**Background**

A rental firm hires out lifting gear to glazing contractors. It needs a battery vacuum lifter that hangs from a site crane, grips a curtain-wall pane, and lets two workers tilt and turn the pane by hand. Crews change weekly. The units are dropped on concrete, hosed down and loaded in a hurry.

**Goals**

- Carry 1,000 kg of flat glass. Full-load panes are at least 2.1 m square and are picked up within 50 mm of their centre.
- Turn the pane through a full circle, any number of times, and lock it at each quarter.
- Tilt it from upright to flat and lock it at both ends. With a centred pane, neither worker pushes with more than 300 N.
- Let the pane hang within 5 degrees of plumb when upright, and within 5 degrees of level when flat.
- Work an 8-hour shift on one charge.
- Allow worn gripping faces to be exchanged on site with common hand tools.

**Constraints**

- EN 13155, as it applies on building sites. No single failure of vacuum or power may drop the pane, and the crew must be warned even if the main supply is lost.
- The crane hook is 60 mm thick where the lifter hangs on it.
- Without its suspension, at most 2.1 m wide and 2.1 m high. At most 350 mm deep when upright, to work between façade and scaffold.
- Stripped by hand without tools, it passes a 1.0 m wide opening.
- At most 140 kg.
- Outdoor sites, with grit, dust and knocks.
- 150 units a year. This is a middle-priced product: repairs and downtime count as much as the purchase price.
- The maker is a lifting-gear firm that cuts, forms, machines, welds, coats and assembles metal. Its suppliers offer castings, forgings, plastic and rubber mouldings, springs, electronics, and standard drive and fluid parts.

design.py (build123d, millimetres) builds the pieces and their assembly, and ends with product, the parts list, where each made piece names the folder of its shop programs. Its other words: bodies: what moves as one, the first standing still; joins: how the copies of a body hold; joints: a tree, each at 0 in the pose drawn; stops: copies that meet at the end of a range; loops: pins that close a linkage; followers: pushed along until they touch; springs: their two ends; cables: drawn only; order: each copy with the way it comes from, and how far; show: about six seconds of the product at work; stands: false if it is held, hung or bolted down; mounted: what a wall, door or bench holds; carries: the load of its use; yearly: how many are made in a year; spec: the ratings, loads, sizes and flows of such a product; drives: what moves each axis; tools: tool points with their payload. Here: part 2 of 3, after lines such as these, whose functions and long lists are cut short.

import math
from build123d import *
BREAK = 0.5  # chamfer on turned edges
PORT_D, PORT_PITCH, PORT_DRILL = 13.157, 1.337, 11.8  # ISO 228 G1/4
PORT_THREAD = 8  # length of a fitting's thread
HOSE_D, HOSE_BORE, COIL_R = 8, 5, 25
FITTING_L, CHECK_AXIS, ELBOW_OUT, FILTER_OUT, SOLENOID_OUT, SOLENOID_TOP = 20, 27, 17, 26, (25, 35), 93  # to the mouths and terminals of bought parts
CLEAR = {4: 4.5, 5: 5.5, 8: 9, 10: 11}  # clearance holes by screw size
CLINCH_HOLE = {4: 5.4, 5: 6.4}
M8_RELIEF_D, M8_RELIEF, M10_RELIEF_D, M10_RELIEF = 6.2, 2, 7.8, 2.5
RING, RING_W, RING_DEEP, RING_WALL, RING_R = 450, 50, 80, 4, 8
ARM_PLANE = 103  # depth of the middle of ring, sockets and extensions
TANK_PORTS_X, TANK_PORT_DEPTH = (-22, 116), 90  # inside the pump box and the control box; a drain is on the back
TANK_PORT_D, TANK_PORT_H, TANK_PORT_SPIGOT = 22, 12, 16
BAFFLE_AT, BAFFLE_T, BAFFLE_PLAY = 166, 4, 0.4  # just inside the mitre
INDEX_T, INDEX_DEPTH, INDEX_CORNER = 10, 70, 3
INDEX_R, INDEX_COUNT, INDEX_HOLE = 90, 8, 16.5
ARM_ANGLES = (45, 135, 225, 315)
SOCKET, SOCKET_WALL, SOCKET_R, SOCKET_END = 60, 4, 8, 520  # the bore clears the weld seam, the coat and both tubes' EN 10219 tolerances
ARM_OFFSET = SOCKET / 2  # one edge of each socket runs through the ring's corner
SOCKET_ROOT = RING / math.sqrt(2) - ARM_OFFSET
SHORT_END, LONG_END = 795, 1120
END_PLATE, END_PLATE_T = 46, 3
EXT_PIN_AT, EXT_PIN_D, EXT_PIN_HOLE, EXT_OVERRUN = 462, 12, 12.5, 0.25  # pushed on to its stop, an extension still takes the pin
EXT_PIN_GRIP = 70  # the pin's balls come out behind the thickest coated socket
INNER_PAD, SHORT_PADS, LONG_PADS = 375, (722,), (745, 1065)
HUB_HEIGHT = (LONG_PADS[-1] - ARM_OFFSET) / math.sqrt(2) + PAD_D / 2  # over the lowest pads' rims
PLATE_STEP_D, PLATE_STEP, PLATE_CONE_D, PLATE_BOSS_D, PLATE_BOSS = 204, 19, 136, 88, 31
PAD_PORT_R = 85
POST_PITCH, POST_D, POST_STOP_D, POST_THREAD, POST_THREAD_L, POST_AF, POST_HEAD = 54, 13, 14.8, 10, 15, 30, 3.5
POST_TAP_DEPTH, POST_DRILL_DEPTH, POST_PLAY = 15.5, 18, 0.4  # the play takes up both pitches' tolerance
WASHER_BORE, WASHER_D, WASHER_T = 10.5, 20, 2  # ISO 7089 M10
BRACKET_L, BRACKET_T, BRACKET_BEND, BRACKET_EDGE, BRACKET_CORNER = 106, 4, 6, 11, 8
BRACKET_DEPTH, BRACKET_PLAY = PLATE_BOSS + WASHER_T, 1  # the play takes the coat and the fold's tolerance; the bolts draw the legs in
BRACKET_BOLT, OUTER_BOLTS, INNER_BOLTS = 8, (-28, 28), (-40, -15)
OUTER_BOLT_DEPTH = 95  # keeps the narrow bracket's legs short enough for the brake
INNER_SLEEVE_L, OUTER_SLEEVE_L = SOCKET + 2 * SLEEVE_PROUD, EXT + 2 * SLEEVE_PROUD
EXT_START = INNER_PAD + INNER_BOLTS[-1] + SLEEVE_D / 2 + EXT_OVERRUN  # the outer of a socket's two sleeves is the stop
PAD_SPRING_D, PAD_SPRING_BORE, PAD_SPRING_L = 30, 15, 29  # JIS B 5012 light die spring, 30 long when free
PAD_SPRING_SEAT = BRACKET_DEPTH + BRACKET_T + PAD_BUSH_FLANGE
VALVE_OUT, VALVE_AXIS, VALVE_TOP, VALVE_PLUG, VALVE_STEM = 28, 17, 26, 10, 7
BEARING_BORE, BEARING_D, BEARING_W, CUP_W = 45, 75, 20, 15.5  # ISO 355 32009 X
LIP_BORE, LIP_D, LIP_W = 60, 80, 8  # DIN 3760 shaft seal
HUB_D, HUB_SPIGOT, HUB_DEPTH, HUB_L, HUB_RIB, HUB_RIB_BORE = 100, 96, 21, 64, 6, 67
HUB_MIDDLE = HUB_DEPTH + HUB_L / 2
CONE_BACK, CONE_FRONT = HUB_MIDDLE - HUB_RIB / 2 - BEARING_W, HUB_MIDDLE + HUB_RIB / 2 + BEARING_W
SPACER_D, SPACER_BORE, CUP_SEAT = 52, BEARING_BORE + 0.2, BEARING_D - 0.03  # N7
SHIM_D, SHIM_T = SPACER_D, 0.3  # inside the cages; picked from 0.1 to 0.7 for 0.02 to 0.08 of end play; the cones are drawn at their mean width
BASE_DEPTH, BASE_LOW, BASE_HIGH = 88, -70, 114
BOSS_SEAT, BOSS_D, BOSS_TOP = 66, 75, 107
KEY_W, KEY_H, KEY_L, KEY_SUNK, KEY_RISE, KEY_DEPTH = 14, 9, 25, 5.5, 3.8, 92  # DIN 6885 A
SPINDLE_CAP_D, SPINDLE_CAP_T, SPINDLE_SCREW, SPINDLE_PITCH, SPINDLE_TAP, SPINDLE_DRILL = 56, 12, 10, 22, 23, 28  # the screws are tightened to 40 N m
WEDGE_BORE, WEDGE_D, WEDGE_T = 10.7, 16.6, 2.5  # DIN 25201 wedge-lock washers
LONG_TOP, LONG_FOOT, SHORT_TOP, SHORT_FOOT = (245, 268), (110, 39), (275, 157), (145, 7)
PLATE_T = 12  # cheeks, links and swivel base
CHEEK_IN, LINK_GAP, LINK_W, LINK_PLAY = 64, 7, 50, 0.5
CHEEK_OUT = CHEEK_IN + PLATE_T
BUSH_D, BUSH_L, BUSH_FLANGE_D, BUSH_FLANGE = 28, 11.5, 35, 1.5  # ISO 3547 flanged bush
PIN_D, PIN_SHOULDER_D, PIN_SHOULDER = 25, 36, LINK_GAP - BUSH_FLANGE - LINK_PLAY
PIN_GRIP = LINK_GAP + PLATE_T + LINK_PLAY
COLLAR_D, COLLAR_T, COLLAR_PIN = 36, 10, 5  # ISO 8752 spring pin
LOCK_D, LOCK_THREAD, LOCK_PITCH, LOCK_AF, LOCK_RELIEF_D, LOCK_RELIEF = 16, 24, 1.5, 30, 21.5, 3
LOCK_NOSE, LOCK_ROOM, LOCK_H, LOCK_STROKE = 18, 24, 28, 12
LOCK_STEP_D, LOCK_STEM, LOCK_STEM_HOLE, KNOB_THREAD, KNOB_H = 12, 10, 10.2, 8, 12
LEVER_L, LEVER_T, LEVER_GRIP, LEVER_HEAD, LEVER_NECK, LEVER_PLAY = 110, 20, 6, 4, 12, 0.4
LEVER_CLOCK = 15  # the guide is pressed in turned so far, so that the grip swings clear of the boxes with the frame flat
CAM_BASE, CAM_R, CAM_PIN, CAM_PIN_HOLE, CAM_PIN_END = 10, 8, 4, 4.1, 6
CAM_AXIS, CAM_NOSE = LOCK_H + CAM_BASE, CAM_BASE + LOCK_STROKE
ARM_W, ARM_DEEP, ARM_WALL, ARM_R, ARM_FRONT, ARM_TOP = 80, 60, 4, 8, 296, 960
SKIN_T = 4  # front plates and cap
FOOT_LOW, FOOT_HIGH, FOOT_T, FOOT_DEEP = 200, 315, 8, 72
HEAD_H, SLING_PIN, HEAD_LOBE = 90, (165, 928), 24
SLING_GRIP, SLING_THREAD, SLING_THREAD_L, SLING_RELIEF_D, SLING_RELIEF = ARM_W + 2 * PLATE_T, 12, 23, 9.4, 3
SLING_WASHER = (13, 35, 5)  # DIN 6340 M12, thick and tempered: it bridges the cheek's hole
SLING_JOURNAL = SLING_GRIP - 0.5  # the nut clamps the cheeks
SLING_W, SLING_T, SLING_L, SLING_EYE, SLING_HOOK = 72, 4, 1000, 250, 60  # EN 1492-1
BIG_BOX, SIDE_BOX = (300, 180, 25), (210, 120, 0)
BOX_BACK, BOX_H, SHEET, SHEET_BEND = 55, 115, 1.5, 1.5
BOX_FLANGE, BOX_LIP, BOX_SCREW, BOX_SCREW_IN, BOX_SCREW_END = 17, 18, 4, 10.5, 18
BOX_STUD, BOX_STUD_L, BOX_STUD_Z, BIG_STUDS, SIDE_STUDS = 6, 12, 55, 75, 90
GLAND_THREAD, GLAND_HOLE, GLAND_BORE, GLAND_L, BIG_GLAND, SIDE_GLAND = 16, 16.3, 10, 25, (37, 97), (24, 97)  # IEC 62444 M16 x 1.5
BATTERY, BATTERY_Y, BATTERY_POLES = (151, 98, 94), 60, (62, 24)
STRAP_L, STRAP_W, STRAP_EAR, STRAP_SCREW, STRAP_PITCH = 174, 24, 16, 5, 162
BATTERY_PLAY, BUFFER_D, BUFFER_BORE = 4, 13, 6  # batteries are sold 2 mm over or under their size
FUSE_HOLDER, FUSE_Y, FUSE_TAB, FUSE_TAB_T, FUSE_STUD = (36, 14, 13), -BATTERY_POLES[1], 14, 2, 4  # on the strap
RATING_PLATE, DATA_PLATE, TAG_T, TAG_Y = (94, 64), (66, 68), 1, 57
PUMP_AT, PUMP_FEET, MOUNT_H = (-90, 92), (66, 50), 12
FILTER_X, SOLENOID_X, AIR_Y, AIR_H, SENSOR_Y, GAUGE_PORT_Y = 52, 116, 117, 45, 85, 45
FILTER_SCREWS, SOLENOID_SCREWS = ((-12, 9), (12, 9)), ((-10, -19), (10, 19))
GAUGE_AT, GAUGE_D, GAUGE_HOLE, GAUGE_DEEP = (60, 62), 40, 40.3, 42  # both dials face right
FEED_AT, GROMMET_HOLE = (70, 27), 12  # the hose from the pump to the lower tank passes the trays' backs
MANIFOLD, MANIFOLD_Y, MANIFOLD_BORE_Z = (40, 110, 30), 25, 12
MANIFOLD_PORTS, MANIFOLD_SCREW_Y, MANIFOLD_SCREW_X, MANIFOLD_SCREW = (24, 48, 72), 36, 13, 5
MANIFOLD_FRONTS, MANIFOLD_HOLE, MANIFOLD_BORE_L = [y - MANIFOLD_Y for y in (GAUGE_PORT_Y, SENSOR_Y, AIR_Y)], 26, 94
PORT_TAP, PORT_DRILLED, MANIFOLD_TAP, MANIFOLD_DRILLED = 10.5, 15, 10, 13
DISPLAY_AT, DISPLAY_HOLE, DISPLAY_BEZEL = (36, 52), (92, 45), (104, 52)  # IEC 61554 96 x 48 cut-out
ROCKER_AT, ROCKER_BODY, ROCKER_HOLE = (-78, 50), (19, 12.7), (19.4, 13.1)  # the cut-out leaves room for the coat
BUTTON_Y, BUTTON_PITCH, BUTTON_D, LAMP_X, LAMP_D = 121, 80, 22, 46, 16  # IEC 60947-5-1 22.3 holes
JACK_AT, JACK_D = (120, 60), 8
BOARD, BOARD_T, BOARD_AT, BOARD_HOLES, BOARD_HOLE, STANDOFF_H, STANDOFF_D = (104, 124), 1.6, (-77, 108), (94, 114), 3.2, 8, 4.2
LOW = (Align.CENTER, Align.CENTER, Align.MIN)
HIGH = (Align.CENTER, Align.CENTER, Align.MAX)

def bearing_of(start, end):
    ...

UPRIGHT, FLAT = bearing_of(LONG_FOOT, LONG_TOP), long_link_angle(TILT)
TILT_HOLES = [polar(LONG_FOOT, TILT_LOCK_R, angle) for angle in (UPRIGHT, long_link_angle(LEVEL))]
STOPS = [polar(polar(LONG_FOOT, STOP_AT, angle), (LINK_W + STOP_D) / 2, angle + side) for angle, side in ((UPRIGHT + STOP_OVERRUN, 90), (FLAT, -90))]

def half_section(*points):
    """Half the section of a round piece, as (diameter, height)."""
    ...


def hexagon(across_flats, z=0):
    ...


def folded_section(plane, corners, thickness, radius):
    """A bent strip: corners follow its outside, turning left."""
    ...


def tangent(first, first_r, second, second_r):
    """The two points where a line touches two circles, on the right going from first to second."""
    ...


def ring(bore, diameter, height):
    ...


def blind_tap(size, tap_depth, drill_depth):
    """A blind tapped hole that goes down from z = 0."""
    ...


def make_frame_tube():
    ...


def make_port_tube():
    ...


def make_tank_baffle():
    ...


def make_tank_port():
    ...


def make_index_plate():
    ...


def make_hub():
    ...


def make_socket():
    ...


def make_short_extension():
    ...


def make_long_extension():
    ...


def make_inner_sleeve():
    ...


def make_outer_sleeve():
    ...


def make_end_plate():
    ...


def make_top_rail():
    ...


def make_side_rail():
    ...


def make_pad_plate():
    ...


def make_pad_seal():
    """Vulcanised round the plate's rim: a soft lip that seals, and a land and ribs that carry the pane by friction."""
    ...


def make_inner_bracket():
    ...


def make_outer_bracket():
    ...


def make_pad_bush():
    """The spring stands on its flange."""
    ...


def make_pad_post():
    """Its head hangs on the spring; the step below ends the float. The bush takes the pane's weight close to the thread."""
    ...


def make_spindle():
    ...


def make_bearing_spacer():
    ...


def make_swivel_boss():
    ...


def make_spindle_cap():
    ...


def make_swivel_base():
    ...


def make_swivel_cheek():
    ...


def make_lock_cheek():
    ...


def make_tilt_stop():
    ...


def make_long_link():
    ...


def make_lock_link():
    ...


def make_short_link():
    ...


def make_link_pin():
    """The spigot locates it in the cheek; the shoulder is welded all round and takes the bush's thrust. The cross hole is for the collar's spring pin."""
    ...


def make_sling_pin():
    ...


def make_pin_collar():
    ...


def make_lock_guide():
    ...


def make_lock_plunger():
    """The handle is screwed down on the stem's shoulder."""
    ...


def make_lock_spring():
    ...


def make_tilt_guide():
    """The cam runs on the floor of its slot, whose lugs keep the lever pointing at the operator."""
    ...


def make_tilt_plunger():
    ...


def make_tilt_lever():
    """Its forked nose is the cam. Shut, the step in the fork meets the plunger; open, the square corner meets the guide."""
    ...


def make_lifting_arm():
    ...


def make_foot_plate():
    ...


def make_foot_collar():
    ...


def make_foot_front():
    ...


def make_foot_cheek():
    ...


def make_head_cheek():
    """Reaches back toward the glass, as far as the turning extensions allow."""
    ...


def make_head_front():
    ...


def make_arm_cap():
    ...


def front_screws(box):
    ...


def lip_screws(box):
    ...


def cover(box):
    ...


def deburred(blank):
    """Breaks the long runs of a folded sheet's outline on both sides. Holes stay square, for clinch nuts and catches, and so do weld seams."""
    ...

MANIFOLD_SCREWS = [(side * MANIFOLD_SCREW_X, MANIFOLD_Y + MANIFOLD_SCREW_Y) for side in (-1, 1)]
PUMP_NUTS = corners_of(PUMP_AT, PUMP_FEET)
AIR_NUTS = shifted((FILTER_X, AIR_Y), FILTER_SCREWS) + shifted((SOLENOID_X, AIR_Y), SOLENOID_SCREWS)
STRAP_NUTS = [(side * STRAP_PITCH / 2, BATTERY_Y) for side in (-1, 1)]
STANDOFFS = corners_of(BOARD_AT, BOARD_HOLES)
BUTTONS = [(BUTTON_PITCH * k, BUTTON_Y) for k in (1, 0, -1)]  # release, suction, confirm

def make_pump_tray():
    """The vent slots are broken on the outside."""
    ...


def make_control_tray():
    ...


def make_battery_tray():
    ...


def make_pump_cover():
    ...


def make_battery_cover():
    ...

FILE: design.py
def control_cover_blank():
    blank = cover(BIG_BOX)
    with BuildPart() as lid:
        add(blank)
        with BuildSketch(Plane.XY.offset(BOX_H)):
            with Locations(DISPLAY_AT):
                Rectangle(*DISPLAY_HOLE)
            with Locations(ROCKER_AT):
                Rectangle(*ROCKER_HOLE)
            with Locations(BUTTONS):
                Circle(BUTTON_D / 2 + 0.15)
            with Locations((LAMP_X, BUTTON_Y)):
                Circle(LAMP_D / 2 + 0.15)
        extrude(amount=-SHEET, mode=Mode.SUBTRACT)
    return lid.part


def make_control_cover():
    return deburred(control_cover_blank())


def make_battery_strap():
    """Presses the battery on the tray; rubber buffers on its screws hold it lengthwise, and its ears crosswise."""
    half = (BATTERY[1] + BATTERY_PLAY) / 2 + SHEET
    with BuildPart() as strap:
        with BuildSketch():
            RectangleRounded(STRAP_L, STRAP_W, 3)
            with GridLocations(STRAP_PITCH, 0, 2, 1):
                Circle(CLEAR[STRAP_SCREW] / 2, mode=Mode.SUBTRACT)
        extrude(amount=SHEET)
        extrude(folded_section(Plane.YZ, [(half, -STRAP_EAR), (half, SHEET), (-half, SHEET), (-half, -STRAP_EAR)], SHEET, SHEET_BEND), STRAP_W / 2, both=True)
        with Locations((0, FUSE_Y + FUSE_TAB)):
            Hole(FUSE_STUD / 2)
    return strap.part


def tag(size):
    with BuildPart() as plate:
        with BuildSketch():
            RectangleRounded(*size, 3)
        extrude(amount=TAG_T)
    return plate.part


def make_rating_plate():
    return tag(RATING_PLATE)


def make_data_plate():
    return tag(DATA_PLATE)


def make_manifold():
    """One gallery from the end, three ports on each side, and three through the face that lies on the tray."""
    width, length, height = MANIFOLD
    gallery = blind_tap(PORT_D, PORT_TAP, MANIFOLD_BORE_L)
    port = blind_tap(PORT_D, PORT_TAP, PORT_DRILLED)
    screw_hole = blind_tap(MANIFOLD_SCREW, MANIFOLD_TAP, MANIFOLD_DRILLED)
    with BuildPart() as block:
        Box(width, length, height, align=(Align.CENTER, Align.MIN, Align.MIN))
        with Locations(Location((0, 0, MANIFOLD_BORE_Z), (90, 0, 0))):
            add(gallery, mode=Mode.SUBTRACT)
        with Locations([Location((side * width / 2, y, MANIFOLD_BORE_Z), (0, side * 90, 0)) for side in (-1, 1) for y in MANIFOLD_PORTS]):
            add(port, mode=Mode.SUBTRACT)
        with Locations([(0, y, height) for y in MANIFOLD_FRONTS]):
            add(port, mode=Mode.SUBTRACT)
        with Locations([(x, MANIFOLD_SCREW_Y, height) for x, _ in MANIFOLD_SCREWS]):
            add(screw_hole, mode=Mode.SUBTRACT)
    return block.part


def make_control_board():
    with BuildPart() as board:
        with BuildSketch():
            Rectangle(*BOARD)
            with GridLocations(*BOARD_HOLES, 2, 2):
                Circle(BOARD_HOLE / 2, mode=Mode.SUBTRACT)
        extrude(amount=BOARD_T)
    return board.part


# ---------------------------------------------------------------- bought parts, to their catalogue sizes

def make_sling():
    """Two plies sewn together; one eye lies round the pin, the other round the crane's hook."""
    with BuildPart() as sling:
        with BuildSketch():
            with Locations((0, SLING_L / 2)):
                Rectangle(2 * SLING_T, SLING_L - 2 * SLING_EYE)
            for centre, throat, eye in (((0, 0), (0, SLING_EYE), PIN_D), ((0, SLING_L), (0, SLING_L - SLING_EYE), SLING_HOOK)):
                for grown, mode in ((SLING_T, Mode.ADD), (0, Mode.SUBTRACT)):
                    flanks = *tangent(centre, eye / 2 + grown, throat, grown), *tangent(throat, grown, centre, eye / 2 + grown)
                    Polygon(*dict.fromkeys(flanks), align=None, mode=mode)
                    with Locations(centre):
                        Circle(eye / 2 + grown, mode=mode)
        extrude(amount=SLING_W / 2, both=True)
    return sling.part


def make_link_bush():
    with BuildPart() as bush:
        revolve(half_section((PIN_D + 2 * BREAK, -BUSH_FLANGE), (BUSH_FLANGE_D, -BUSH_FLANGE), (BUSH_FLANGE_D, 0), (BUSH_D, 0), (BUSH_D, BUSH_L - BUSH_FLANGE - BREAK),
                             (BUSH_D - 2 * BREAK, BUSH_L - BUSH_FLANGE), (PIN_D, BUSH_L - BUSH_FLANGE), (PIN_D, BREAK - BUSH_FLANGE)), Axis.Z)
    return bush.part


def make_bearing_cup():
    with BuildPart() as cup:
        revolve(half_section((63, 0), (BEARING_D, 0), (BEARING_D, CUP_W), (71, CUP_W)), Axis.Z)
    return cup.part


def make_bearing_cone():
    """The inner ring with its rollers and cage."""
    with BuildPart() as cone:
        revolve(half_section((BEARING_BORE, SHIM_T / 2), (SHIM_D, SHIM_T / 2), (SHIM_D, 1), (63.4, 1), (70.9, CUP_W), (LIP_BORE, 18), (LIP_BORE, BEARING_W), (BEARING_BORE, BEARING_W)), Axis.Z)
    return cone.part


def make_shaft_seal():
    with BuildPart() as seal:
        revolve(half_section((LIP_D - 4, 0), (LIP_D, 0), (LIP_D, LIP_W), (LIP_BORE + 2, LIP_W), (LIP_BORE, 3), (LIP_BORE + 5, 2), (LIP_BORE + 5, LIP_W - 2), (LIP_D - 4, LIP_W - 2)), Axis.Z)
    return seal.part


def make_key():
    with BuildPart() as key:
        with BuildSketch():
            SlotOverall(KEY_L, KEY_W, rotation=90)
        extrude(amount=KEY_H)
    return key.part


def make_t_handle():
    with BuildPart() as handle:
        with BuildSketch(Plane.XY.offset(24)):
            SlotOverall(76, 20)
        extrude(amount=18)
        fillet(handle.edges().filter_by(Axis.Z, reverse=True), 6)
        Cone(9, 9.5, 30, align=LOW)
        Cylinder(KNOB_THREAD / 2, KNOB_H + 4, align=LOW, mode=Mode.SUBTRACT)
    return handle.part


def make_extension_pin():
    with BuildPart() as pin:
        revolve(half_section((0, -EXT_PIN_GRIP - 12), (EXT_PIN_D - 3, -EXT_PIN_GRIP - 12), (EXT_PIN_D, -EXT_PIN_GRIP - 10), (EXT_PIN_D, 0), (18, 0), (14, 7), (20, 10), (20, 14), (8, 14), (8, 18), (0, 18)), Axis.Z)
    return pin.part


def nipple():
    """The G1/4 thread and hexagon of a fitting."""
    with BuildPart() as part:
        Cylinder(PORT_D / 2, PORT_THREAD, align=HIGH)
        extrude(hexagon(17), 6)
    return part.part


def elbow_fitting(axis, top, out):
    foot = nipple()
    with BuildPart() as fitting:
        add(foot)
        Cylinder(8, top, align=LOW)
        with Locations(Location((0, 0, axis), (0, 90, 0))):
            Cylinder(7, out, align=LOW)
            Cylinder(HOSE_BORE / 2, out, align=LOW, mode=Mode.SUBTRACT)
        with Locations((0, 0, axis + 3)):
            Cylinder(HOSE_BORE / 2, axis + 3 + PORT_THREAD, align=HIGH, mode=Mode.SUBTRACT)
    return fitting.part


def make_hose_fitting():
    foot = nipple()
    with BuildPart() as fitting:
        add(foot)
        Cylinder(7, FITTING_L, align=LOW)
        Hole(HOSE_BORE / 2)
    return fitting.part


def make_check_valve():
    return elbow_fitting(CHECK_AXIS, CHECK_AXIS + 8, ELBOW_OUT)


def make_hose_elbow():
    return elbow_fitting(SHEET + AIR_H / 2, SHEET + AIR_H / 2 + 8, ELBOW_OUT)


def make_port_plug():
    with BuildPart() as plug:
        Cylinder(PORT_D / 2, PORT_THREAD, align=HIGH)
        Cylinder(9, 3, align=LOW)
        extrude(hexagon(6, 3), -5, mode=Mode.SUBTRACT)
    return plug.part


def make_pad_valve():
    body = elbow_fitting(VALVE_AXIS, VALVE_TOP, VALVE_OUT)
    with BuildPart() as valve:
        add(body)
        with Locations((0, 0, VALVE_AXIS)):
            Cylinder(VALVE_PLUG / 2, VALVE_PLUG + 2, mode=Mode.SUBTRACT)
            Cylinder(VALVE_STEM / 2, VALVE_TOP, align=LOW, mode=Mode.SUBTRACT)
    return valve.part


def make_valve_plug():
    with BuildPart() as plug:
        with Locations((0, 0, VALVE_AXIS)):
            Cylinder(VALVE_PLUG / 2 - 0.03, VALVE_PLUG + 2)
            Cylinder(VALVE_STEM / 2 - 0.03, VALVE_TOP - VALVE_AXIS + 2, align=LOW)
        Cylinder(HOSE_BORE / 2, VALVE_AXIS + 3, align=LOW, mode=Mode.SUBTRACT)
        with Locations(Location((0, 0, VALVE_AXIS), (0, 90, 0))):
            Cylinder(HOSE_BORE / 2, VALVE_PLUG, align=LOW, mode=Mode.SUBTRACT)
        with BuildSketch(Plane.XY.offset(VALVE_TOP + 0.2)):
            SlotOverall(22, 7)
        extrude(amount=7)
    return plug.part


PUMP_INLET, PUMP_LEADS = (42, 53, 68), (0, 0, 61)


def make_pump():
    """Motor in the middle, and at each end a diaphragm head with its own inlet."""
    with BuildPart() as pump:
        Box(PUMP_FEET[0] + 12, PUMP_FEET[1] + 14, 2, align=LOW)
        with GridLocations(*PUMP_FEET, 2, 2):
            Hole(CLEAR[BOX_SCREW] / 2)
        Box(30, 60, 10, align=LOW)
        with Locations((0, 0, 32)):
            Cylinder(26, 80, rotation=(90, 0, 0))
        with Locations((0, -PUMP_INLET[1], 8), (0, PUMP_INLET[1], 8)):
            Box(52, 36, 50, align=LOW)
            with Locations((0, 0, 50)):
                Box(56, 42, 22, align=LOW)
        with Locations([Location((PUMP_INLET[0], end * PUMP_INLET[1], PUMP_INLET[2]), (0, -90, 0)) for end in (-1, 1)]):
            Cylinder(4, 15, align=LOW)
        with Locations(PUMP_LEADS):
            Box(14, 10, 5, align=HIGH)
    return pump.part


def make_pump_mount():
    with BuildPart() as mount:
        Cylinder(7.5, MOUNT_H, align=LOW)
        Cylinder(BOX_SCREW / 2, 6, align=HIGH)
        with Locations((0, 0, MOUNT_H)):
            Cylinder(BOX_SCREW / 2, 7.5, align=HIGH, mode=Mode.SUBTRACT)
    return mount.part


def make_solenoid_valve():
    """Ports: tank toward -Y, pads toward -X, a silenced vent toward +Y; two coils in front."""
    with BuildPart() as valve:
        Box(32, 50, AIR_H, align=LOW)
        with Locations(*SOLENOID_SCREWS):
            Hole(CLEAR[BOX_SCREW] / 2)
        with Locations((0, 0, AIR_H)):
            Box(30, 26, 38, align=LOW)
            Box(14, 12, SOLENOID_TOP - AIR_H, align=LOW)
        with Locations((0, 0, AIR_H / 2)):
            Cylinder(7, 2 * SOLENOID_OUT[1], rotation=(90, 0, 0))
            Cylinder(7, SOLENOID_OUT[0], rotation=(0, -90, 0), align=LOW)
    return valve.part


def make_filter_head():
    with BuildPart() as head:
        Box(36, 28, AIR_H, align=LOW)
        with Locations(*FILTER_SCREWS):
            Hole(CLEAR[BOX_SCREW] / 2)
        with Locations((0, 0, AIR_H / 2)):
            Cylinder(7, 2 * FILTER_OUT, rotation=(0, 90, 0))
    return head.part


def make_filter_bowl():
    with BuildPart() as bowl:
        revolve(half_section((30, 0), (38, 0), (38, 10), (34, 10), (34, 50), (24, 58), (0, 58), (0, 56), (22, 56), (30, 49)), Axis.Z)
    return bowl.part


def make_filter_element():
    with BuildPart() as element:
        revolve(half_section((12, 0), (20, 0), (20, 32), (25, 32), (25, 35), (0, 35), (0, 32), (12, 32)), Axis.Z)
    return element.part


SENSOR_L = 48


def make_vacuum_sensor():
    foot = nipple()
    with BuildPart() as sensor:
        add(foot)
        revolve(half_section((0, 6), (17, 6), (17, SENSOR_L - 10), (11, SENSOR_L - 8), (11, SENSOR_L), (0, SENSOR_L)), Axis.Z)
    return sensor.part


def make_battery():
    with BuildPart() as battery:
        Box(*BATTERY, align=LOW)
        fillet(battery.edges().group_by(Axis.Z)[-1] + battery.edges().filter_by(Axis.Z), 2)
        with Locations([(BATTERY_POLES[0], side * BATTERY_POLES[1], BATTERY[2]) for side in (-1, 1)]):
            Box(10, 6.3, 6, align=LOW)  # 6.3 mm tabs
    return battery.part


DISPLAY_DEEP = 45


def catches(hole, length):
    """The two barbs that snap behind the panel."""
    with BuildSketch(Plane.XZ) as barbs:
        Polygon((-hole / 2 - 0.5, -SHEET), (1 - hole / 2, -length), (hole / 2 - 1, -length), (hole / 2 + 0.5, -SHEET), align=None)
    return barbs.sketch


def make_display():
    with BuildPart() as display:
        Box(*DISPLAY_BEZEL, 4, align=LOW)
        with Locations((0, 0, 4)):
            Box(DISPLAY_BEZEL[0] - 16, DISPLAY_BEZEL[1] - 16, 1, align=HIGH, mode=Mode.SUBTRACT)
        Box(DISPLAY_HOLE[0] - 0.4, DISPLAY_HOLE[1] - 0.4, DISPLAY_DEEP, align=HIGH)
        extrude(catches(DISPLAY_HOLE[0], 12), 5, both=True)
    return display.part


def make_rocker():
    with BuildPart() as rocker:
        Box(*ROCKER_BODY, 11, align=HIGH)
        Box(7.8, 4.8, 17.1, align=HIGH)
        Box(21, 15, 2, align=LOW)
        with BuildSketch(Plane.XZ):
            Polygon((-8.3, 2), (8.3, 2), (8.3, 5), (-8.3, 3), align=None)
        extrude(amount=5, both=True)
        extrude(catches(ROCKER_BODY[0], 7), 2, both=True)
    return rocker.part


BUTTON_DEEP = 34


def panel_part(diameter):
    with BuildPart() as part:
        revolve(half_section((0, -BUTTON_DEEP), (diameter - 6, -BUTTON_DEEP), (diameter - 2, -14), (diameter, -14), (diameter, 0), (diameter + 6, 0), (diameter + 6, 4),
                             (diameter + 2, 6), (diameter - 1, 6), (diameter - 2, 9), (0, 9.5)), Axis.Z)
    return part.part


def make_warning_lamp():
    body = panel_part(LAMP_D)
    with BuildPart() as lamp:
        add(body)
        extrude(catches(LAMP_D + 0.3, 9), 1.5, both=True)
    return lamp.part


def make_vacuum_gauge():
    with BuildPart() as gauge:
        revolve(half_section((0, -GAUGE_DEEP), (14, -GAUGE_DEEP), (14, -26), (GAUGE_D, -26), (GAUGE_D, 0), (GAUGE_D + 6, 0), (GAUGE_D + 4, 4), (GAUGE_D - 2, 4), (GAUGE_D - 2, 2), (0, 2)), Axis.Z)
        Box(1.5, 0.4 * GAUGE_D, 3, align=(Align.CENTER, Align.MIN, Align.MIN))  # the pointer
        extrude(catches(GAUGE_HOLE, 9), 1.5, both=True)
    return gauge.part


def hex_nut(size, across_flats, height, collar=0):
    with BuildPart() as nut:
        extrude(hexagon(across_flats), height)
        if collar:
            Cylinder(0.47 * across_flats, height + collar, align=LOW)
        Hole(size / 2)
    return nut.part


def make_jack():
    with BuildPart() as jack:
        revolve(half_section((0, -13), (6.5, -13), (6.5, -8), (JACK_D, -8), (JACK_D, 0), (10, 0), (10, 2), (5.6, 2), (5.6, -7), (0, -7)), Axis.Z)
    return jack.part


def make_gland():
    with BuildPart() as gland:
        revolve(half_section((0, -8), (GLAND_THREAD, -8), (GLAND_THREAD, 0), (15.2, 0), (15.2, 5.5), (21.2, 5.5), (21.2, 19), (19, 22.5), (15.2, GLAND_L), (0, GLAND_L)), Axis.Z)
        extrude(hexagon(19), 3.5)
        Hole(GLAND_BORE / 2)
    return gland.part


def grommet(hole, bore=0):
    with BuildPart() as part:
        revolve(half_section((bore, -SHEET - 2), (hole + 2, -SHEET - 2), (hole + 4, -SHEET), (hole, -SHEET), (hole, 0), (hole + 4, 0), (hole + 2, 2), (bore, 2)), Axis.Z)
    return part.part


def make_fuse_holder():
    with BuildPart() as holder:
        Box(*FUSE_HOLDER, align=LOW)
        with Locations((0, FUSE_TAB)):
            Box(12, 2 * FUSE_TAB - FUSE_HOLDER[1], FUSE_TAB_T, align=LOW)
            Hole(CLEAR[FUSE_STUD] / 2)
    return holder.part


def cap_screw(size, length):
    head, key = {4: (7, 3), 5: (8.5, 4), 8: (13, 6), 10: (16, 8)}[size]
    with BuildPart() as screw:
        Cylinder(size / 2, length, align=HIGH)
        Cylinder(head / 2, size, align=LOW)
        extrude(hexagon(key, size), -0.55 * size, mode=Mode.SUBTRACT)
    return screw.part


def dome_screw(size, length):
    head, height, key = {3: (5.7, 1.65, 2), 4: (7.6, 2.2, 2.5), 5: (9.5, 2.75, 3)}[size]
    with BuildPart() as screw:
        revolve(half_section((0, -length), (size, -length), (size, 0), (head, 0), (head, 0.15 * height), (0.8 * head, 0.65 * height), (0.45 * head, height), (0, height)), Axis.Z)
        extrude(hexagon(key, height), -0.6 * height, mode=Mode.SUBTRACT)
    return screw.part


def clinch_nut(size):
    body = {4: 7.9, 5: 8.7}[size]
    with BuildPart() as nut:
        revolve(half_section((size, -0.9), (CLINCH_HOLE[size], -0.9), (CLINCH_HOLE[size], 0), (body, 0), (body, 2), (size, 2)), Axis.Z)
    return nut.part


def stud(size, length):
    with BuildPart() as part:
        Cylinder(size / 2, length, align=LOW)
    return part.part


# ---------------------------------------------------------------- places

FACE = Location(Plane((0, 0, HUB_HEIGHT), x_dir=(1, 0, 0), z_dir=(0, -1, 0)))  # X right, Y up, Z depth
FLIP, TO_X, TO_Y = Rot(180, 0, 0), Rot(0, 90, 0), Rot(-90, 0, 0)  # turn a piece's Z to -Z, X and Y
SIDES = (-1, 1)


def at(x, height, depth):
    return FACE * Pos(x, height, depth)


def beside(x, point=(0, 0)):
    """A plate of the linkage: X depth, Y height, its thickness from x toward the left."""
    return at(x, point[1], point[0]) * Rot(0, -90, 0)


def plate_at(side, inner, point=(0, 0)):
    return beside(inner + PLATE_T if side > 0 else -inner, point)


def outward(side, x, point):
    """On a pivot of the linkage, Z pointing away from the middle."""
    return at(side * x, point[1], point[0]) * Rot(0, side * 90, 0)


def stacked(x, depth, height):
    return Pos(x, -depth, HUB_HEIGHT + height)


# Arms: upper right, upper left, lower left, lower right; X runs outward along each
HANDS = (-1, 1, -1, 1)
ARMS = [FACE * Rot(0, 0, angle) * Pos(0, hand * ARM_OFFSET) for angle, hand in zip(ARM_ANGLES, HANDS)]
ARM_ENDS = (SHORT_END, SHORT_END, LONG_END, LONG_END)
# Each pad's arm, station, and the side on which its valve stands; the first four are on the sockets
PADS = [(0, INNER_PAD, -1), (1, INNER_PAD, 1), (2, INNER_PAD, 1), (3, INNER_PAD, 1), (0, SHORT_PADS[0], 1), (1, SHORT_PADS[0], 1),
        (2, LONG_PADS[0], 1), (2, LONG_PADS[1], -1), (3, LONG_PADS[0], 1), (3, LONG_PADS[1], 1)]
PAD_PLACES = [ARMS[arm] * Pos(station, 0) for arm, station, _ in PADS]
PLATE_PLACES = [place * Rot(0, 0, 90 - 90 * side) for place, (_, _, side) in zip(PAD_PLACES, PADS)]
VALVE_PLACES = [place * Pos(0, side * PAD_PORT_R, PLATE_STEP) * Rot(0, 0, 0 if station in SHORT_PADS else 180) for place, (_, station, side) in zip(PAD_PLACES, PADS)]
POST_PLACES = [place * Pos(side * POST_PITCH / 2, 0) for place in PAD_PLACES for side in SIDES]
INNER_GRIP, OUTER_GRIP = (span + BRACKET_PLAY + 2 * BRACKET_T for span in (INNER_SLEEVE_L, OUTER_SLEEVE_L))
INNER_BOLT_PLACES = [place * Pos(bolt, hand * INNER_GRIP / 2, ARM_PLANE) * Rot(-90 * hand, 0, 0) for place, hand in zip(PAD_PLACES, HANDS) for bolt in INNER_BOLTS]
OUTER_BOLT_PLACES = [place * Pos(bolt, OUTER_GRIP / 2, OUTER_BOLT_DEPTH) * TO_Y for place in PAD_PLACES[4:] for bolt in OUTER_BOLTS]
BOLT_PLACES = INNER_BOLT_PLACES + OUTER_BOLT_PLACES

# Pivots, Z from the cheek toward the link: the two at the lifting arm, then the two at the swivel
OUTER_PIVOTS = [outward(side, CHEEK_OUT, point) for point in (LONG_TOP, LONG_FOOT) for side in SIDES]
INNER_PIVOTS = [outward(side, CHEEK_IN, point) * FLIP for point in (SHORT_TOP, SHORT_FOOT) for side in SIDES]
PIVOTS = OUTER_PIVOTS + INNER_PIVOTS
SLING_PIVOT = outward(1, -SLING_GRIP / 2, SLING_PIN)
COLLAR_PLACES = [pivot * Pos(0, 0, PIN_GRIP) for pivot in PIVOTS]
SPINDLE_SCREWS = [at(side * SPINDLE_PITCH / 2, 0, BOSS_TOP + SPINDLE_CAP_T) for side in SIDES]
LOCKS = [at(0, INDEX_R, BASE_DEPTH + PLATE_T), outward(-1, CHEEK_OUT + LINK_GAP + PLATE_T, TILT_HOLES[0]) * Rot(0, 0, LEVER_CLOCK)]  # rotation, tilt
CAM_PIVOT = LOCKS[1] * Pos(0, 0, CAM_AXIS) * Rot(90, 0, 0)
BEARINGS = [at(0, 0, HUB_MIDDLE - HUB_RIB / 2) * FLIP, at(0, 0, HUB_MIDDLE + HUB_RIB / 2)]

PUMP_BOX, LEFT_BOX, CONTROL_BOX, RIGHT_BOX = (FACE * Rot(0, 0, angle) * Pos(0, RING / 2, BOX_BACK) for angle in (0, 90, 180, 270))
BOXES = [(PUMP_BOX, BIG_BOX, BIG_STUDS), (CONTROL_BOX, BIG_BOX, BIG_STUDS), (LEFT_BOX, SIDE_BOX, SIDE_STUDS), (RIGHT_BOX, SIDE_BOX, SIDE_STUDS)]
STUD_PLACES = [place * Pos(side * studs, 0, BOX_STUD_Z) * TO_Y for place, _, studs in BOXES for side in SIDES]
COVER_SCREWS = [screw for place, box, _ in BOXES for screw in [place * Pos(x, y, BOX_H) for x, y in front_screws(box)] + [place * Pos(x, box[1], z) * TO_Y for x, z in lip_screws(box)]]
AIR_BOXES = [PUMP_BOX, CONTROL_BOX]  # the upper and the lower circuit
PORT_TUBES, FRAME_TUBES = ([FACE * Rot(0, 0, angle) * Pos(0, (RING - RING_W) / 2, ARM_PLANE) for angle in angles] for angles in ((0, 180), (90, 270)))
TANK_PORTS = [box * Pos(x, 0, TANK_PORT_DEPTH - BOX_BACK) * TO_Y for box in AIR_BOXES for x in TANK_PORTS_X]
DRAINS = [tube * Pos(0, 0, -RING_DEEP / 2) * FLIP for tube in PORT_TUBES]
CHECKS = [port * Pos(0, 0, TANK_PORT_H) * Rot(0, 0, angle) for port, angle in zip(TANK_PORTS[::2], (-90, 180))]
MANIFOLDS = [box * Pos(0, MANIFOLD_Y, -MANIFOLD[2]) for box in AIR_BOXES]
OUTLETS = [block * Pos(side * MANIFOLD[0] / 2, y, MANIFOLD_BORE_Z) * Rot(0, side * 90, 0) for block in MANIFOLDS for side in SIDES for y in MANIFOLD_PORTS]
GALLERIES = [block * Pos(0, 0, MANIFOLD_BORE_Z) * Rot(90, 0, 0) for block in MANIFOLDS]
SPARE_OUTLETS = (1, 8)  # each manifold feeds five pads
PLUGGED = [place for k, gallery in zip(SPARE_OUTLETS, GALLERIES) for place in (OUTLETS[k], gallery)] + [drain * Pos(0, 0, TANK_PORT_H) for drain in DRAINS]
GAUGE_PORTS = [box * Pos(0, GAUGE_PORT_Y) for box in AIR_BOXES]
FITTINGS = [place for k, place in enumerate(OUTLETS) if k not in SPARE_OUTLETS] + GAUGE_PORTS + [port * Pos(0, 0, TANK_PORT_H) for port in TANK_PORTS[1::2]]
PUMP_PLACE = PUMP_BOX * Pos(*PUMP_AT, SHEET + MOUNT_H)
FILTERS, SOLENOIDS = ([box * Pos(x, AIR_Y, SHEET) for box in AIR_BOXES] for x in (FILTER_X, SOLENOID_X))
BOWLS = [head * Pos(0, -14, AIR_H / 2) * Rot(90, 0, 0) for head in FILTERS]
SENSORS = [box * Pos(0, SENSOR_Y) for box in AIR_BOXES]
GROMMETS = [box * Pos(right * FEED_AT[0], FEED_AT[1], SHEET) for box, right in zip(AIR_BOXES, (1, -1))]
BATTERIES = [box * Pos(0, BATTERY_Y, SHEET) for box in (LEFT_BOX, RIGHT_BOX)]
STRAP_PLACES = [box * Pos(x, y) for box in (LEFT_BOX, RIGHT_BOX) for x, y in STRAP_NUTS]
FUSES = [battery * Pos(0, FUSE_Y, BATTERY[2] + SHEET) for battery in BATTERIES]
FUSE_STUDS = [fuse * Pos(0, FUSE_TAB, -SHEET) for fuse in FUSES]
BOARD_PLACE = CONTROL_BOX * Pos(*BOARD_AT, STANDOFF_H)
PANEL = CONTROL_BOX * Pos(0, 0, BOX_H)
JACK_PLACE = CONTROL_BOX * Pos(-BIG_BOX[0] / 2, *JACK_AT) * Rot(0, -90, 0)


def wall_place(box_place, box, side, point):
    return box_place * Pos(side * box[0] / 2, *point) * Rot(0, side * 90, 0)


GLANDS = [wall_place(PUMP_BOX, BIG_BOX, -1, BIG_GLAND), wall_place(PUMP_BOX, BIG_BOX, 1, BIG_GLAND), wall_place(CONTROL_BOX, BIG_BOX, 1, BIG_GLAND),
            wall_place(LEFT_BOX, SIDE_BOX, 1, SIDE_GLAND), wall_place(LEFT_BOX, SIDE_BOX, -1, SIDE_GLAND), wall_place(RIGHT_BOX, SIDE_BOX, -1, SIDE_GLAND)]
GAUGES = [wall_place(box, BIG_BOX, right, GAUGE_AT) for box, right in zip(AIR_BOXES, (1, -1))]

if __name__ == "__main__":
    def copies(piece, places):
        return [place * piece for place in places]

    def lifted(places, z):
        return [place * Pos(0, 0, z) for place in places]

    button = panel_part(BUTTON_D)
    assembly = Compound(children=[
        beside(0, SLING_PIN) * make_sling(),  # Sling-1
        stacked(0, ARM_FRONT - ARM_DEEP / 2, FOOT_LOW + FOOT_T) * make_lifting_arm(),  # Lifting arm-1
        stacked(0, ARM_FRONT - ARM_DEEP / 2, ARM_TOP - SKIN_T) * make_arm_cap(),  # Arm cap-1
        *copies(make_head_cheek(), [plate_at(side, ARM_W / 2) for side in SIDES]),  # Head cheek
        at(0, ARM_TOP, ARM_FRONT) * make_head_front(),  # Head front-1
        SLING_PIVOT * make_sling_pin(),  # Sling pin-1
        SLING_PIVOT * Pos(0, 0, SLING_GRIP) * ring(*SLING_WASHER),  # Sling washer-1
        SLING_PIVOT * Pos(0, 0, SLING_GRIP + SLING_WASHER[2]) * hex_nut(SLING_THREAD, 18, 10.8, 3.6),  # Sling nut-1
        stacked(0, ARM_FRONT, FOOT_LOW) * make_foot_plate(),  # Foot plate-1
        stacked(0, ARM_FRONT, FOOT_HIGH - FOOT_T) * make_foot_collar(),  # Foot collar-1
        at(0, FOOT_LOW, ARM_FRONT) * make_foot_front(),  # Foot front-1
        *copies(make_foot_cheek(), [plate_at(side, CHEEK_IN) for side in SIDES]),  # Foot cheek
        plate_at(-1, CHEEK_OUT + LINK_GAP, LONG_FOOT) * Rot(0, 0, UPRIGHT) * make_lock_link(),  # Lock link-1
        plate_at(1, CHEEK_OUT + LINK_GAP, LONG_FOOT) * Rot(0, 0, UPRIGHT) * make_long_link(),  # Long link-1
        *copies(make_short_link(), [plate_at(side, CHEEK_IN - LINK_GAP - PLATE_T, SHORT_FOOT) * Rot(0, 0, bearing_of(SHORT_FOOT, SHORT_TOP)) for side in SIDES]),  # Short link
        *copies(make_link_bush(), lifted(PIVOTS, LINK_GAP)),  # Link bush
        *copies(make_link_pin(), PIVOTS),  # Link pin
        *copies(make_pin_collar(), COLLAR_PLACES),  # Pin collar
        *copies(ring(COLLAR_PIN - 2, COLLAR_PIN, COLLAR_D), [place * Pos(-COLLAR_D / 2, 0, COLLAR_T / 2) * TO_X for place in COLLAR_PLACES]),  # Collar pin
        at(0, 0, BASE_DEPTH) * make_swivel_base(),  # Swivel base-1
        at(0, 0, BASE_DEPTH) * make_swivel_boss(),  # Swivel boss-1
        plate_at(-1, CHEEK_IN) * make_lock_cheek(),  # Lock cheek-1
        plate_at(1, CHEEK_IN) * make_swivel_cheek(),  # Swivel cheek-1
        *copies(make_tilt_stop(), [outward(side, CHEEK_OUT, stop) for side in SIDES for stop in STOPS]),  # Tilt stop
        LOCKS[0] * make_lock_guide(),  # Lock guide-1
        LOCKS[0] * make_lock_plunger(),  # Lock plunger-1
        *copies(make_lock_spring(), LOCKS),  # Lock spring

        LOCKS[0] * Pos(0, 0, LOCK_H) * make_t_handle(),  # T handle-1
        LOCKS[1] * make_tilt_guide(),  # Tilt guide-1
        LOCKS[1] * make_tilt_plunger(),  # Tilt plunger-1
        CAM_PIVOT * Pos(0, 0, -LEVER_T / 2) * make_tilt_lever(),  # Tilt lever-1
        CAM_PIVOT * Pos(0, 0, -LEVER_T / 2) * stud(CAM_PIN, LEVER_T),  # Lever pin-1
        at(0, 0, CONE_BACK) * make_spindle(),  # Spindle-1
        at(0, BEARING_BORE / 2 - KEY_SUNK, KEY_DEPTH) * TO_Y * make_key(),  # Key-1
        at(0, 0, HUB_MIDDLE - (HUB_RIB + SHIM_T) / 2) * make_bearing_spacer(),  # Bearing spacer-1
        at(0, 0, HUB_MIDDLE + (HUB_RIB - SHIM_T) / 2) * ring(SPACER_BORE, SHIM_D, SHIM_T),  # Bearing shim-1
        at(0, 0, BOSS_TOP) * make_spindle_cap(),  # Spindle cap-1
        *copies(ring(WEDGE_BORE, WEDGE_D, WEDGE_T), SPINDLE_SCREWS),  # Spindle washer
        *copies(cap_screw(SPINDLE_SCREW, 30), lifted(SPINDLE_SCREWS, WEDGE_T)),  # Spindle screw
        *copies(make_bearing_cone(), BEARINGS),  # Bearing cone
        *copies(make_bearing_cup(), BEARINGS),  # Bearing cup
        *copies(make_shaft_seal(), lifted(BEARINGS, HUB_L / 2 - HUB_RIB / 2 - LIP_W)),  # Shaft seal
        at(0, 0, HUB_MIDDLE) * make_hub(),  # Hub-1
        at(0, 0, INDEX_DEPTH) * make_index_plate(),  # Index plate-1
        *copies(make_port_tube(), PORT_TUBES),  # Port tube
        *copies(make_frame_tube(), FRAME_TUBES),  # Frame tube
        *copies(make_tank_baffle(), [tube * Pos(BAFFLE_AT, 0) * TO_X for tube in PORT_TUBES]),  # Tank baffle
        *copies(make_tank_port(), TANK_PORTS + DRAINS),  # Tank port
        *copies(make_socket(), [arm * Pos(SOCKET_ROOT, 0, ARM_PLANE) * Rot(90 + 90 * hand, 0, 0) for arm, hand in zip(ARMS, HANDS)]),  # Socket
        at(0, 0, ARM_PLANE) * make_top_rail(),  # Top rail-1
        *copies(make_side_rail(), [at(0, 0, ARM_PLANE) * Rot(0, 0, angle) for angle in (0, 180)]),  # Side rail
        *copies(make_short_extension(), [arm * Pos(EXT_START, 0, ARM_PLANE) for arm in ARMS[:2]]),  # Short extension
        *copies(make_long_extension(), [arm * Pos(EXT_START, 0, ARM_PLANE) for arm in ARMS[2:]]),  # Long extension
        *copies(make_end_plate(), [arm * Pos(end - END_PLATE_T, 0, ARM_PLANE) * TO_X for arm, end in zip(ARMS, ARM_ENDS)]),  # End plate
        *copies(make_inner_sleeve(), lifted(INNER_BOLT_PLACES, -(INNER_GRIP + INNER_SLEEVE_L) / 2)),  # Inner sleeve
        *copies(make_outer_sleeve(), lifted(OUTER_BOLT_PLACES, -(OUTER_GRIP + OUTER_SLEEVE_L) / 2)),  # Outer sleeve
        *copies(make_extension_pin(), [arm * Pos(EXT_PIN_AT, 0, ARM_PLANE + SOCKET / 2) for arm in ARMS]),  # Extension pin
        *copies(make_pad_plate(), PLATE_PLACES),  # Pad plate
        *copies(make_pad_seal(), PLATE_PLACES),  # Pad seal
        *copies(make_pad_valve(), VALVE_PLACES),  # Pad valve
        *copies(make_valve_plug(), VALVE_PLACES),  # Valve plug
        *copies(ring(WASHER_BORE, WASHER_D, WASHER_T), lifted(POST_PLACES, PLATE_BOSS)),  # Post washer
        *copies(make_pad_post(), lifted(POST_PLACES, BRACKET_DEPTH)),  # Pad post
        *copies(ring(PAD_SPRING_BORE, PAD_SPRING_D, PAD_SPRING_L), lifted(POST_PLACES, PAD_SPRING_SEAT)),  # Pad spring
        *copies(make_pad_bush(), lifted(POST_PLACES, BRACKET_DEPTH)),  # Pad bush
        *copies(make_inner_bracket(), lifted(PAD_PLACES[:4], BRACKET_DEPTH)),  # Inner bracket
        *copies(make_outer_bracket(), lifted(PAD_PLACES[4:], BRACKET_DEPTH)),  # Outer bracket
        *copies(cap_screw(BRACKET_BOLT, 90), INNER_BOLT_PLACES),  # Inner bolt
        *copies(cap_screw(BRACKET_BOLT, 80), OUTER_BOLT_PLACES),  # Outer bolt
        *copies(hex_nut(BRACKET_BOLT, 13, 6.8, 2.4), [place * FLIP for place in lifted(INNER_BOLT_PLACES, -INNER_GRIP) + lifted(OUTER_BOLT_PLACES, -OUTER_GRIP)]),  # Bracket nut
        PUMP_BOX * make_pump_tray(),  # Pump tray-1
        PUMP_BOX * make_pump_cover(),  # Pump cover-1
        CONTROL_BOX * make_control_tray(),  # Control tray-1
        CONTROL_BOX * make_control_cover(),  # Control cover-1
        *copies(make_battery_tray(), [LEFT_BOX, RIGHT_BOX]),  # Battery tray
        *copies(make_battery_cover(), [LEFT_BOX, RIGHT_BOX]),  # Battery cover
        LEFT_BOX * Pos(0, TAG_Y, BOX_H) * make_data_plate(),  # Data plate-1
        RIGHT_BOX * Pos(-12, TAG_Y, BOX_H) * make_rating_plate(),  # Rating plate-1
        *copies(stud(BOX_STUD, BOX_STUD_L), STUD_PLACES),  # Weld stud
        *copies(hex_nut(BOX_STUD, 10, 5.2, 1.8), lifted(STUD_PLACES, SHEET)),  # Tray nut
        *copies(dome_screw(BOX_SCREW, 8), COVER_SCREWS),  # Cover screw
        *copies(clinch_nut(BOX_SCREW), [place * FLIP for place in lifted(COVER_SCREWS, -2 * SHEET)]),  # Cover nut
        *copies(make_gland(), GLANDS),  # Gland
        *copies(hex_nut(GLAND_THREAD, 20, 5), [place * FLIP * Rot(0, 0, 30) for place in lifted(GLANDS, -SHEET)]),  # Gland nut
        wall_place(RIGHT_BOX, SIDE_BOX, 1, SIDE_GLAND) * grommet(GLAND_HOLE),  # Blind grommet-1
        *copies(grommet(GROMMET_HOLE, HOSE_D), GROMMETS),  # Hose grommet
        *copies(make_battery(), BATTERIES),  # Battery
        *copies(make_battery_strap(), lifted(BATTERIES, BATTERY[2])),  # Battery strap
        *copies(ring(BUFFER_BORE, BUFFER_D, BATTERY[2]), lifted(STRAP_PLACES, SHEET)),  # Battery buffer
        *copies(cap_screw(STRAP_SCREW, 100), lifted(STRAP_PLACES, SHEET + BATTERY[2] + SHEET)),  # Strap screw
        *copies(clinch_nut(STRAP_SCREW), [place * FLIP for place in STRAP_PLACES]),  # Strap nut
        *copies(stud(FUSE_STUD, 10), FUSE_STUDS),  # Fuse stud
        *copies(make_fuse_holder(), FUSES),  # Fuse holder
        *copies(hex_nut(FUSE_STUD, 7, 3.2, 1.8), lifted(FUSE_STUDS, SHEET + FUSE_TAB_T)),  # Fuse nut
        *copies(make_manifold(), MANIFOLDS),  # Manifold
        *copies(dome_screw(MANIFOLD_SCREW, 10), [box * Pos(x, y, SHEET) for box in AIR_BOXES for x, y in MANIFOLD_SCREWS]),  # Manifold screw
        *copies(make_hose_fitting(), FITTINGS),  # Hose fitting
        *copies(make_port_plug(), PLUGGED),  # Port plug
        *copies(make_hose_elbow(), [box * Pos(0, AIR_Y) for box in AIR_BOXES]),  # Hose elbow
        *copies(make_check_valve(), CHECKS),  # Check valve
        PUMP_PLACE * make_pump(),  # Vacuum pump-1
        *copies(make_pump_mount(), [PUMP_BOX * Pos(x, y, SHEET) for x, y in PUMP_NUTS]),  # Pump mount
        *copies(cap_screw(BOX_SCREW, 8), [PUMP_BOX * Pos(x, y, SHEET + MOUNT_H + 2) for x, y in PUMP_NUTS]),  # Pump screw
        *copies(clinch_nut(BOX_SCREW), [box * Pos(x, y) * FLIP for box, nuts in zip(AIR_BOXES, (PUMP_NUTS + AIR_NUTS, AIR_NUTS)) for x, y in nuts]),  # Tray insert
        *copies(cap_screw(BOX_SCREW, 50), [box * Pos(x, y, SHEET + AIR_H) for box in AIR_BOXES for x, y in AIR_NUTS]),  # Valve screw
        *copies(make_solenoid_valve(), SOLENOIDS),  # Solenoid valve
        *copies(make_filter_head(), FILTERS),  # Filter head
        *copies(make_filter_bowl(), BOWLS),  # Filter bowl
        *copies(make_filter_element(), BOWLS),  # Filter element
        *copies(make_vacuum_sensor(), SENSORS),  # Vacuum sensor
        *copies(make_vacuum_gauge(), GAUGES),  # Vacuum gauge
        BOARD_PLACE * make_control_board(),  # Control board-1
        *copies(ring(3, STANDOFF_D, STANDOFF_H), [CONTROL_BOX * Pos(x, y) for x, y in STANDOFFS]),  # Standoff
        *copies(dome_screw(3, 6), [CONTROL_BOX * Pos(x, y, STANDOFF_H + BOARD_T) for x, y in STANDOFFS]),  # Board screw
        PANEL * Pos(*DISPLAY_AT) * make_display(),  # Display-1
        PANEL * Pos(*ROCKER_AT) * make_rocker(),  # Power switch-1
        PANEL * Pos(*BUTTONS[0]) * button,  # Release button-1
        PANEL * Pos(*BUTTONS[1]) * button,  # Suction button-1
        PANEL * Pos(*BUTTONS[2]) * button,  # Confirm button-1
        *copies(hex_nut(BUTTON_D, 26, 4), [PANEL * Pos(x, y, -SHEET) * FLIP for x, y in BUTTONS]),  # Button nut
        PANEL * Pos(LAMP_X, BUTTON_Y) * make_warning_lamp(),  # Warning lamp-1
        JACK_PLACE * make_jack(),  # Charging socket-1
        JACK_PLACE * Pos(0, 0, -SHEET) * FLIP * hex_nut(JACK_D, 13, 4),  # Socket nut-1
    ])


# ---------------------------------------------------------------- product

FRONT, BACK, UP, DOWN, RIGHT, LEFT = [0, -1, 0], [0, 1, 0], [0, 0, 1], [0, 0, -1], [1, 0, 0], [-1, 0, 0]
LIME, STEEL, ZINC = "#aac81e paint", "structural steel S355", "zinc steel"
TEN = range(1, len(PADS) + 1)


def spot(place, *point):
    return [round(v, 3) for v in (place * Pos(*point or (0, 0, 0))).position]


def way(place, *direction):
    return [round(v, 6) for v in (place * Pos(*direction)).position - place.position]


def named(piece, *numbers):
    return [f"{piece}-{n}" for n in numbers]


def made(name, material, finish, **more):
    return {name: {"folder": name.lower().replace(" ", "_"), "material": material, "finish": finish, **more}}


def bought(name, what, **more):
    return {name: {"bought": what, **more}}


def thread(male, d, pitch, start, end, x=0, y=0):
    return {"male": male, "d": d, "pitch": pitch, "from": [x, y, start], "to": [x, y, end]}


def put(what, source, travel=150):
    return {"put": [what] if isinstance(what, str) else what, "from": source, "travel": travel}


def group(name, first, *steps):
    return {"group": name, "steps": [{"put": [first]}, *steps]}


def joined(how, host, guests):
    return [[guest, host, how] for guest in guests]


G14 = [thread(True, PORT_D, PORT_PITCH, 0, -PORT_THREAD)]
VALVE_UNIT, FILTER_UNIT = "elbow ball valve G1/4, 8 mm push-in", "vacuum filter 10 um with bowl, 8 mm push-in"

PIECES = {
    **{name: piece for title in ("Lifting arm", "Arm cap", "Head cheek", "Head front", "Foot plate", "Foot collar", "Foot front", "Foot cheek", "Long link", "Short link", "Swivel boss",
                                 "Swivel cheek", "Lock cheek", "Lock link", "Tilt stop", "Tilt lever", "Hub", "Index plate", "Port tube", "Frame tube", "Tank port", "Socket",
                                 "Short extension", "Long extension", "End plate", "Inner sleeve", "Outer sleeve", "Inner bracket", "Outer bracket")
       for name, piece in made(title, STEEL, LIME).items()},
    **{name: piece for title in ("Top rail", "Side rail") for name, piece in made(title, "mild steel S235", LIME).items()},
    **{name: piece for title in ("Pump tray", "Pump cover", "Control tray", "Control cover", "Battery tray", "Battery cover", "Battery strap")
       for name, piece in made(title, "steel DC01", LIME).items()},
    **made("Tank baffle", STEEL, "steel"),
    **made("Swivel base", STEEL, LIME, threads=[thread(False, LOCK_THREAD, LOCK_PITCH, 0, PLATE_T, y=INDEX_R)]),
    **made("Sling pin", "alloy steel 42CrMo4", ZINC, threads=[thread(True, SLING_THREAD, 1.75, SLING_JOURNAL + SLING_THREAD_L, SLING_JOURNAL + SLING_RELIEF)]),
    **made("Link pin", "stainless steel 304", LIME),
    **made("Pin collar", "free-cutting steel 11SMnPb30", LIME),
    **made("Lock guide", "steel C45", LIME, threads=[thread(True, LOCK_THREAD, LOCK_PITCH, -LOCK_RELIEF, -LOCK_NOSE)]),
    **made("Lock plunger", "alloy steel 42CrMo4", ZINC, threads=[thread(True, KNOB_THREAD, 1.25, LOCK_H + KNOB_H, LOCK_H + M8_RELIEF)]),
    **made("Lock spring", "stainless steel 304", "stainless steel"),
    **made("Tilt guide", "steel C45", LIME),
    **made("Tilt plunger", "alloy steel 42CrMo4", ZINC),
    **made("Spindle", "alloy steel 42CrMo4", ZINC),
    **made("Bearing spacer", "steel C45", "steel"),
    **made("Spindle cap", "steel C45", ZINC),
    **made("Pad plate", "aluminium A356", "aluminium", threads=[thread(False, POST_THREAD, 1.5, PLATE_BOSS, PLATE_BOSS - POST_TAP_DEPTH, x=side * POST_PITCH / 2) for side in SIDES]),
    **made("Pad seal", "rubber NBR", "black rubber"),
    **made("Pad post", "alloy steel 42CrMo4", "nickel", threads=[thread(True, POST_THREAD, 1.5, -M10_RELIEF, -POST_THREAD_L)]),
    **made("Pad bush", "phosphor bronze", "bronze"),
    **made("Rating plate", "aluminium 5052-H32", "black paint"),
    **made("Data plate", "aluminium 5052-H32", "dark grey paint"),
    **made("Manifold", "aluminium 6061-T6", "aluminium"),
    **made("Control board", "FR4", "green"),
    **bought("Sling", "flat webbing sling 2 t, 1 m, with two eyes", material="fabric", finish="#3f9a26 fabric", grams=480),
    **bought("Link bush", "PTFE-lined flanged plain bush ISO 3547 25 x 28 x 11.5", material="phosphor bronze", finish="bronze"),
    **bought("Collar pin", "spring pin ISO 8752 5 x 36", material="stainless spring steel 301", finish="stainless steel"),
    **bought("Sling washer", "heavy washer DIN 6340 M12", material="steel C45", finish=ZINC),
    **bought("Sling nut", "ISO7040 M12"),
    **bought("Lever pin", "ISO2338 4x20"),
    **bought("Pad spring", "die spring JIS B 5012 light 30 x 15, free length 30, 94 N/mm", material="spring steel", finish="#2f5fc0 paint", grams=50),
    **bought("Bearing shim", "precision shim ring 45 x 52 x 0.3", material="steel DC01", finish="steel"),
    **bought("Bearing cone", "cone of tapered roller bearing 32009 X", material="bearing steel 100Cr6", finish="steel", grams=230),
    **bought("Bearing cup", "cup of tapered roller bearing 32009 X", material="bearing steel 100Cr6", finish="steel", grams=110),
    **bought("Shaft seal", "shaft seal DIN 3760 60 x 80 x 8", material="rubber NBR", finish="black rubber", grams=30),
    **bought("Key", "parallel key DIN 6885 A 14 x 9 x 25", material="steel C45", finish="steel"),
    **bought("T handle", "T handle 76, M8 insert", material="PA6-GF30", finish="black plastic", grams=45, threads=[thread(False, KNOB_THREAD, 1.25, 0, KNOB_H + 4)]),
    **bought("Extension pin", "ball lock pin 12 x 70", material="stainless steel 420", finish="blackened steel", grams=85),
    **bought("Pad valve", VALVE_UNIT, material="PBT-GF30", finish="black plastic", grams=35, threads=G14),
    **bought("Valve plug", VALVE_UNIT, material="acetal (POM)", finish="#27409a plastic", grams=4),
    **bought("Hose fitting", "self-sealing push-in fitting G1/4, 8 mm", material="brass C360", finish="nickel", grams=20, threads=G14),
    **bought("Hose elbow", "swivel push-in elbow G1/4, 8 mm", material="brass C360", finish="nickel", grams=30, threads=G14),
    **bought("Port plug", "sealing plug G1/4", material="brass C360", finish="nickel", grams=12, threads=G14),
    **bought("Check valve", "swivel elbow check valve with strainer, G1/4, 8 mm push-in", material="brass C360", finish="brass", grams=45, threads=G14),
    **bought("Vacuum pump", "twin-head diaphragm vacuum pump 12 V 48 W, 2 x 16 l/min, -85 kPa", material="aluminium A380", finish="dark grey paint", grams=1500),
    **bought("Pump mount", "rubber mount 15 x 12, M4 stud and nut", material="rubber NR", finish="black rubber", grams=6,
             threads=[thread(True, BOX_SCREW, 0.7, 0, -6), thread(False, BOX_SCREW, 0.7, MOUNT_H, MOUNT_H - 7.5)]),
    **bought("Solenoid valve", "latching 3/2 vacuum solenoid valve 12 V 6 W, two coils", material="aluminium 6061-T6", finish="dark grey paint", grams=320),
    **bought("Filter head", FILTER_UNIT, material="PBT-GF30", finish="black plastic", grams=50),
    **bought("Filter bowl", FILTER_UNIT, material="PC", finish="clear", grams=18),
    **bought("Filter element", FILTER_UNIT, material="HDPE", finish="white plastic", grams=5),
    **bought("Vacuum sensor", "vacuum transducer G1/4, 5 V, 0 to -100 kPa", material="stainless steel 304", finish="stainless steel", grams=55, threads=G14),
    **bought("Vacuum gauge", "snap-in dial vacuum gauge 40 mm, 0 to -100 kPa, 8 mm push-in", material="ABS", finish="black plastic", grams=55),
    **bought("Battery", "sealed lead-acid battery 12 V 12 Ah", material="ABS", finish="black plastic", grams=3700),
    **bought("Battery buffer", "rubber tube 6 x 13, 94 long", material="rubber EPDM", finish="black rubber"),
    **bought("Fuse holder", "blade fuse holder with 10 A fuse, 32 V", material="PA6", finish="black plastic", grams=10),
    **bought("Display", "panel display 96 x 48 for two vacuums and charge, 12 V 1 W, works from 7 V", material="ABS", finish="black plastic", grams=110),
    **bought("Power switch", "SWITCH rocker"),
    **{name: piece for title, colour in (("Release button", "#9a1c14"), ("Suction button", "#2c7a2a"), ("Confirm button", "#26301e")) for name, piece in
       bought(title, "push button 22 mm, 12 V, IP65", material="PA6", finish=f"{colour} plastic", grams=25, threads=[thread(True, BUTTON_D, 1, 0, -14)]).items()},
    **bought("Button nut", "panel nut M22 x 1", material="brass C360", finish="nickel", threads=[thread(False, BUTTON_D, 1, 0, 4)]),
    **bought("Warning lamp", "snap-in LED signal lamp 16 mm, 12 V 0.2 W", material="PC", finish="#e0a020 plastic", grams=12),
    **bought("Charging socket", "JACK 5.5x2.1"),
    **bought("Socket nut", "ISO4035 M8x1"),
    **bought("Gland", "GLAND M16", finish="black plastic"),
    **bought("Gland nut", "gland lock nut M16 x 1.5", material="PA6", finish="black plastic", threads=[thread(False, GLAND_THREAD, 1.5, 0, 5)]),
    **bought("Blind grommet", "blind grommet 16 x 1.5", material="rubber EPDM", finish="black rubber"),
    **bought("Hose grommet", "open grommet 8 x 12 x 1.5", material="rubber EPDM", finish="black rubber"),
    **bought("Weld stud", "weld stud ISO 13918 PT M6 x 12", material="mild steel S235", finish="steel", threads=[thread(True, BOX_STUD, 1, 0, BOX_STUD_L)]),
    **bought("Spindle screw", "ISO4762 M10x30", finish="blackened steel"),
    **bought("Spindle washer", "wedge-lock washer pair DIN 25201 M10", material="steel C45", finish=ZINC),
    **bought("Post washer", "ISO7089 M10"),
    **bought("Inner bolt", "ISO4762 M8x90"),
    **bought("Outer bolt", "ISO4762 M8x80"),
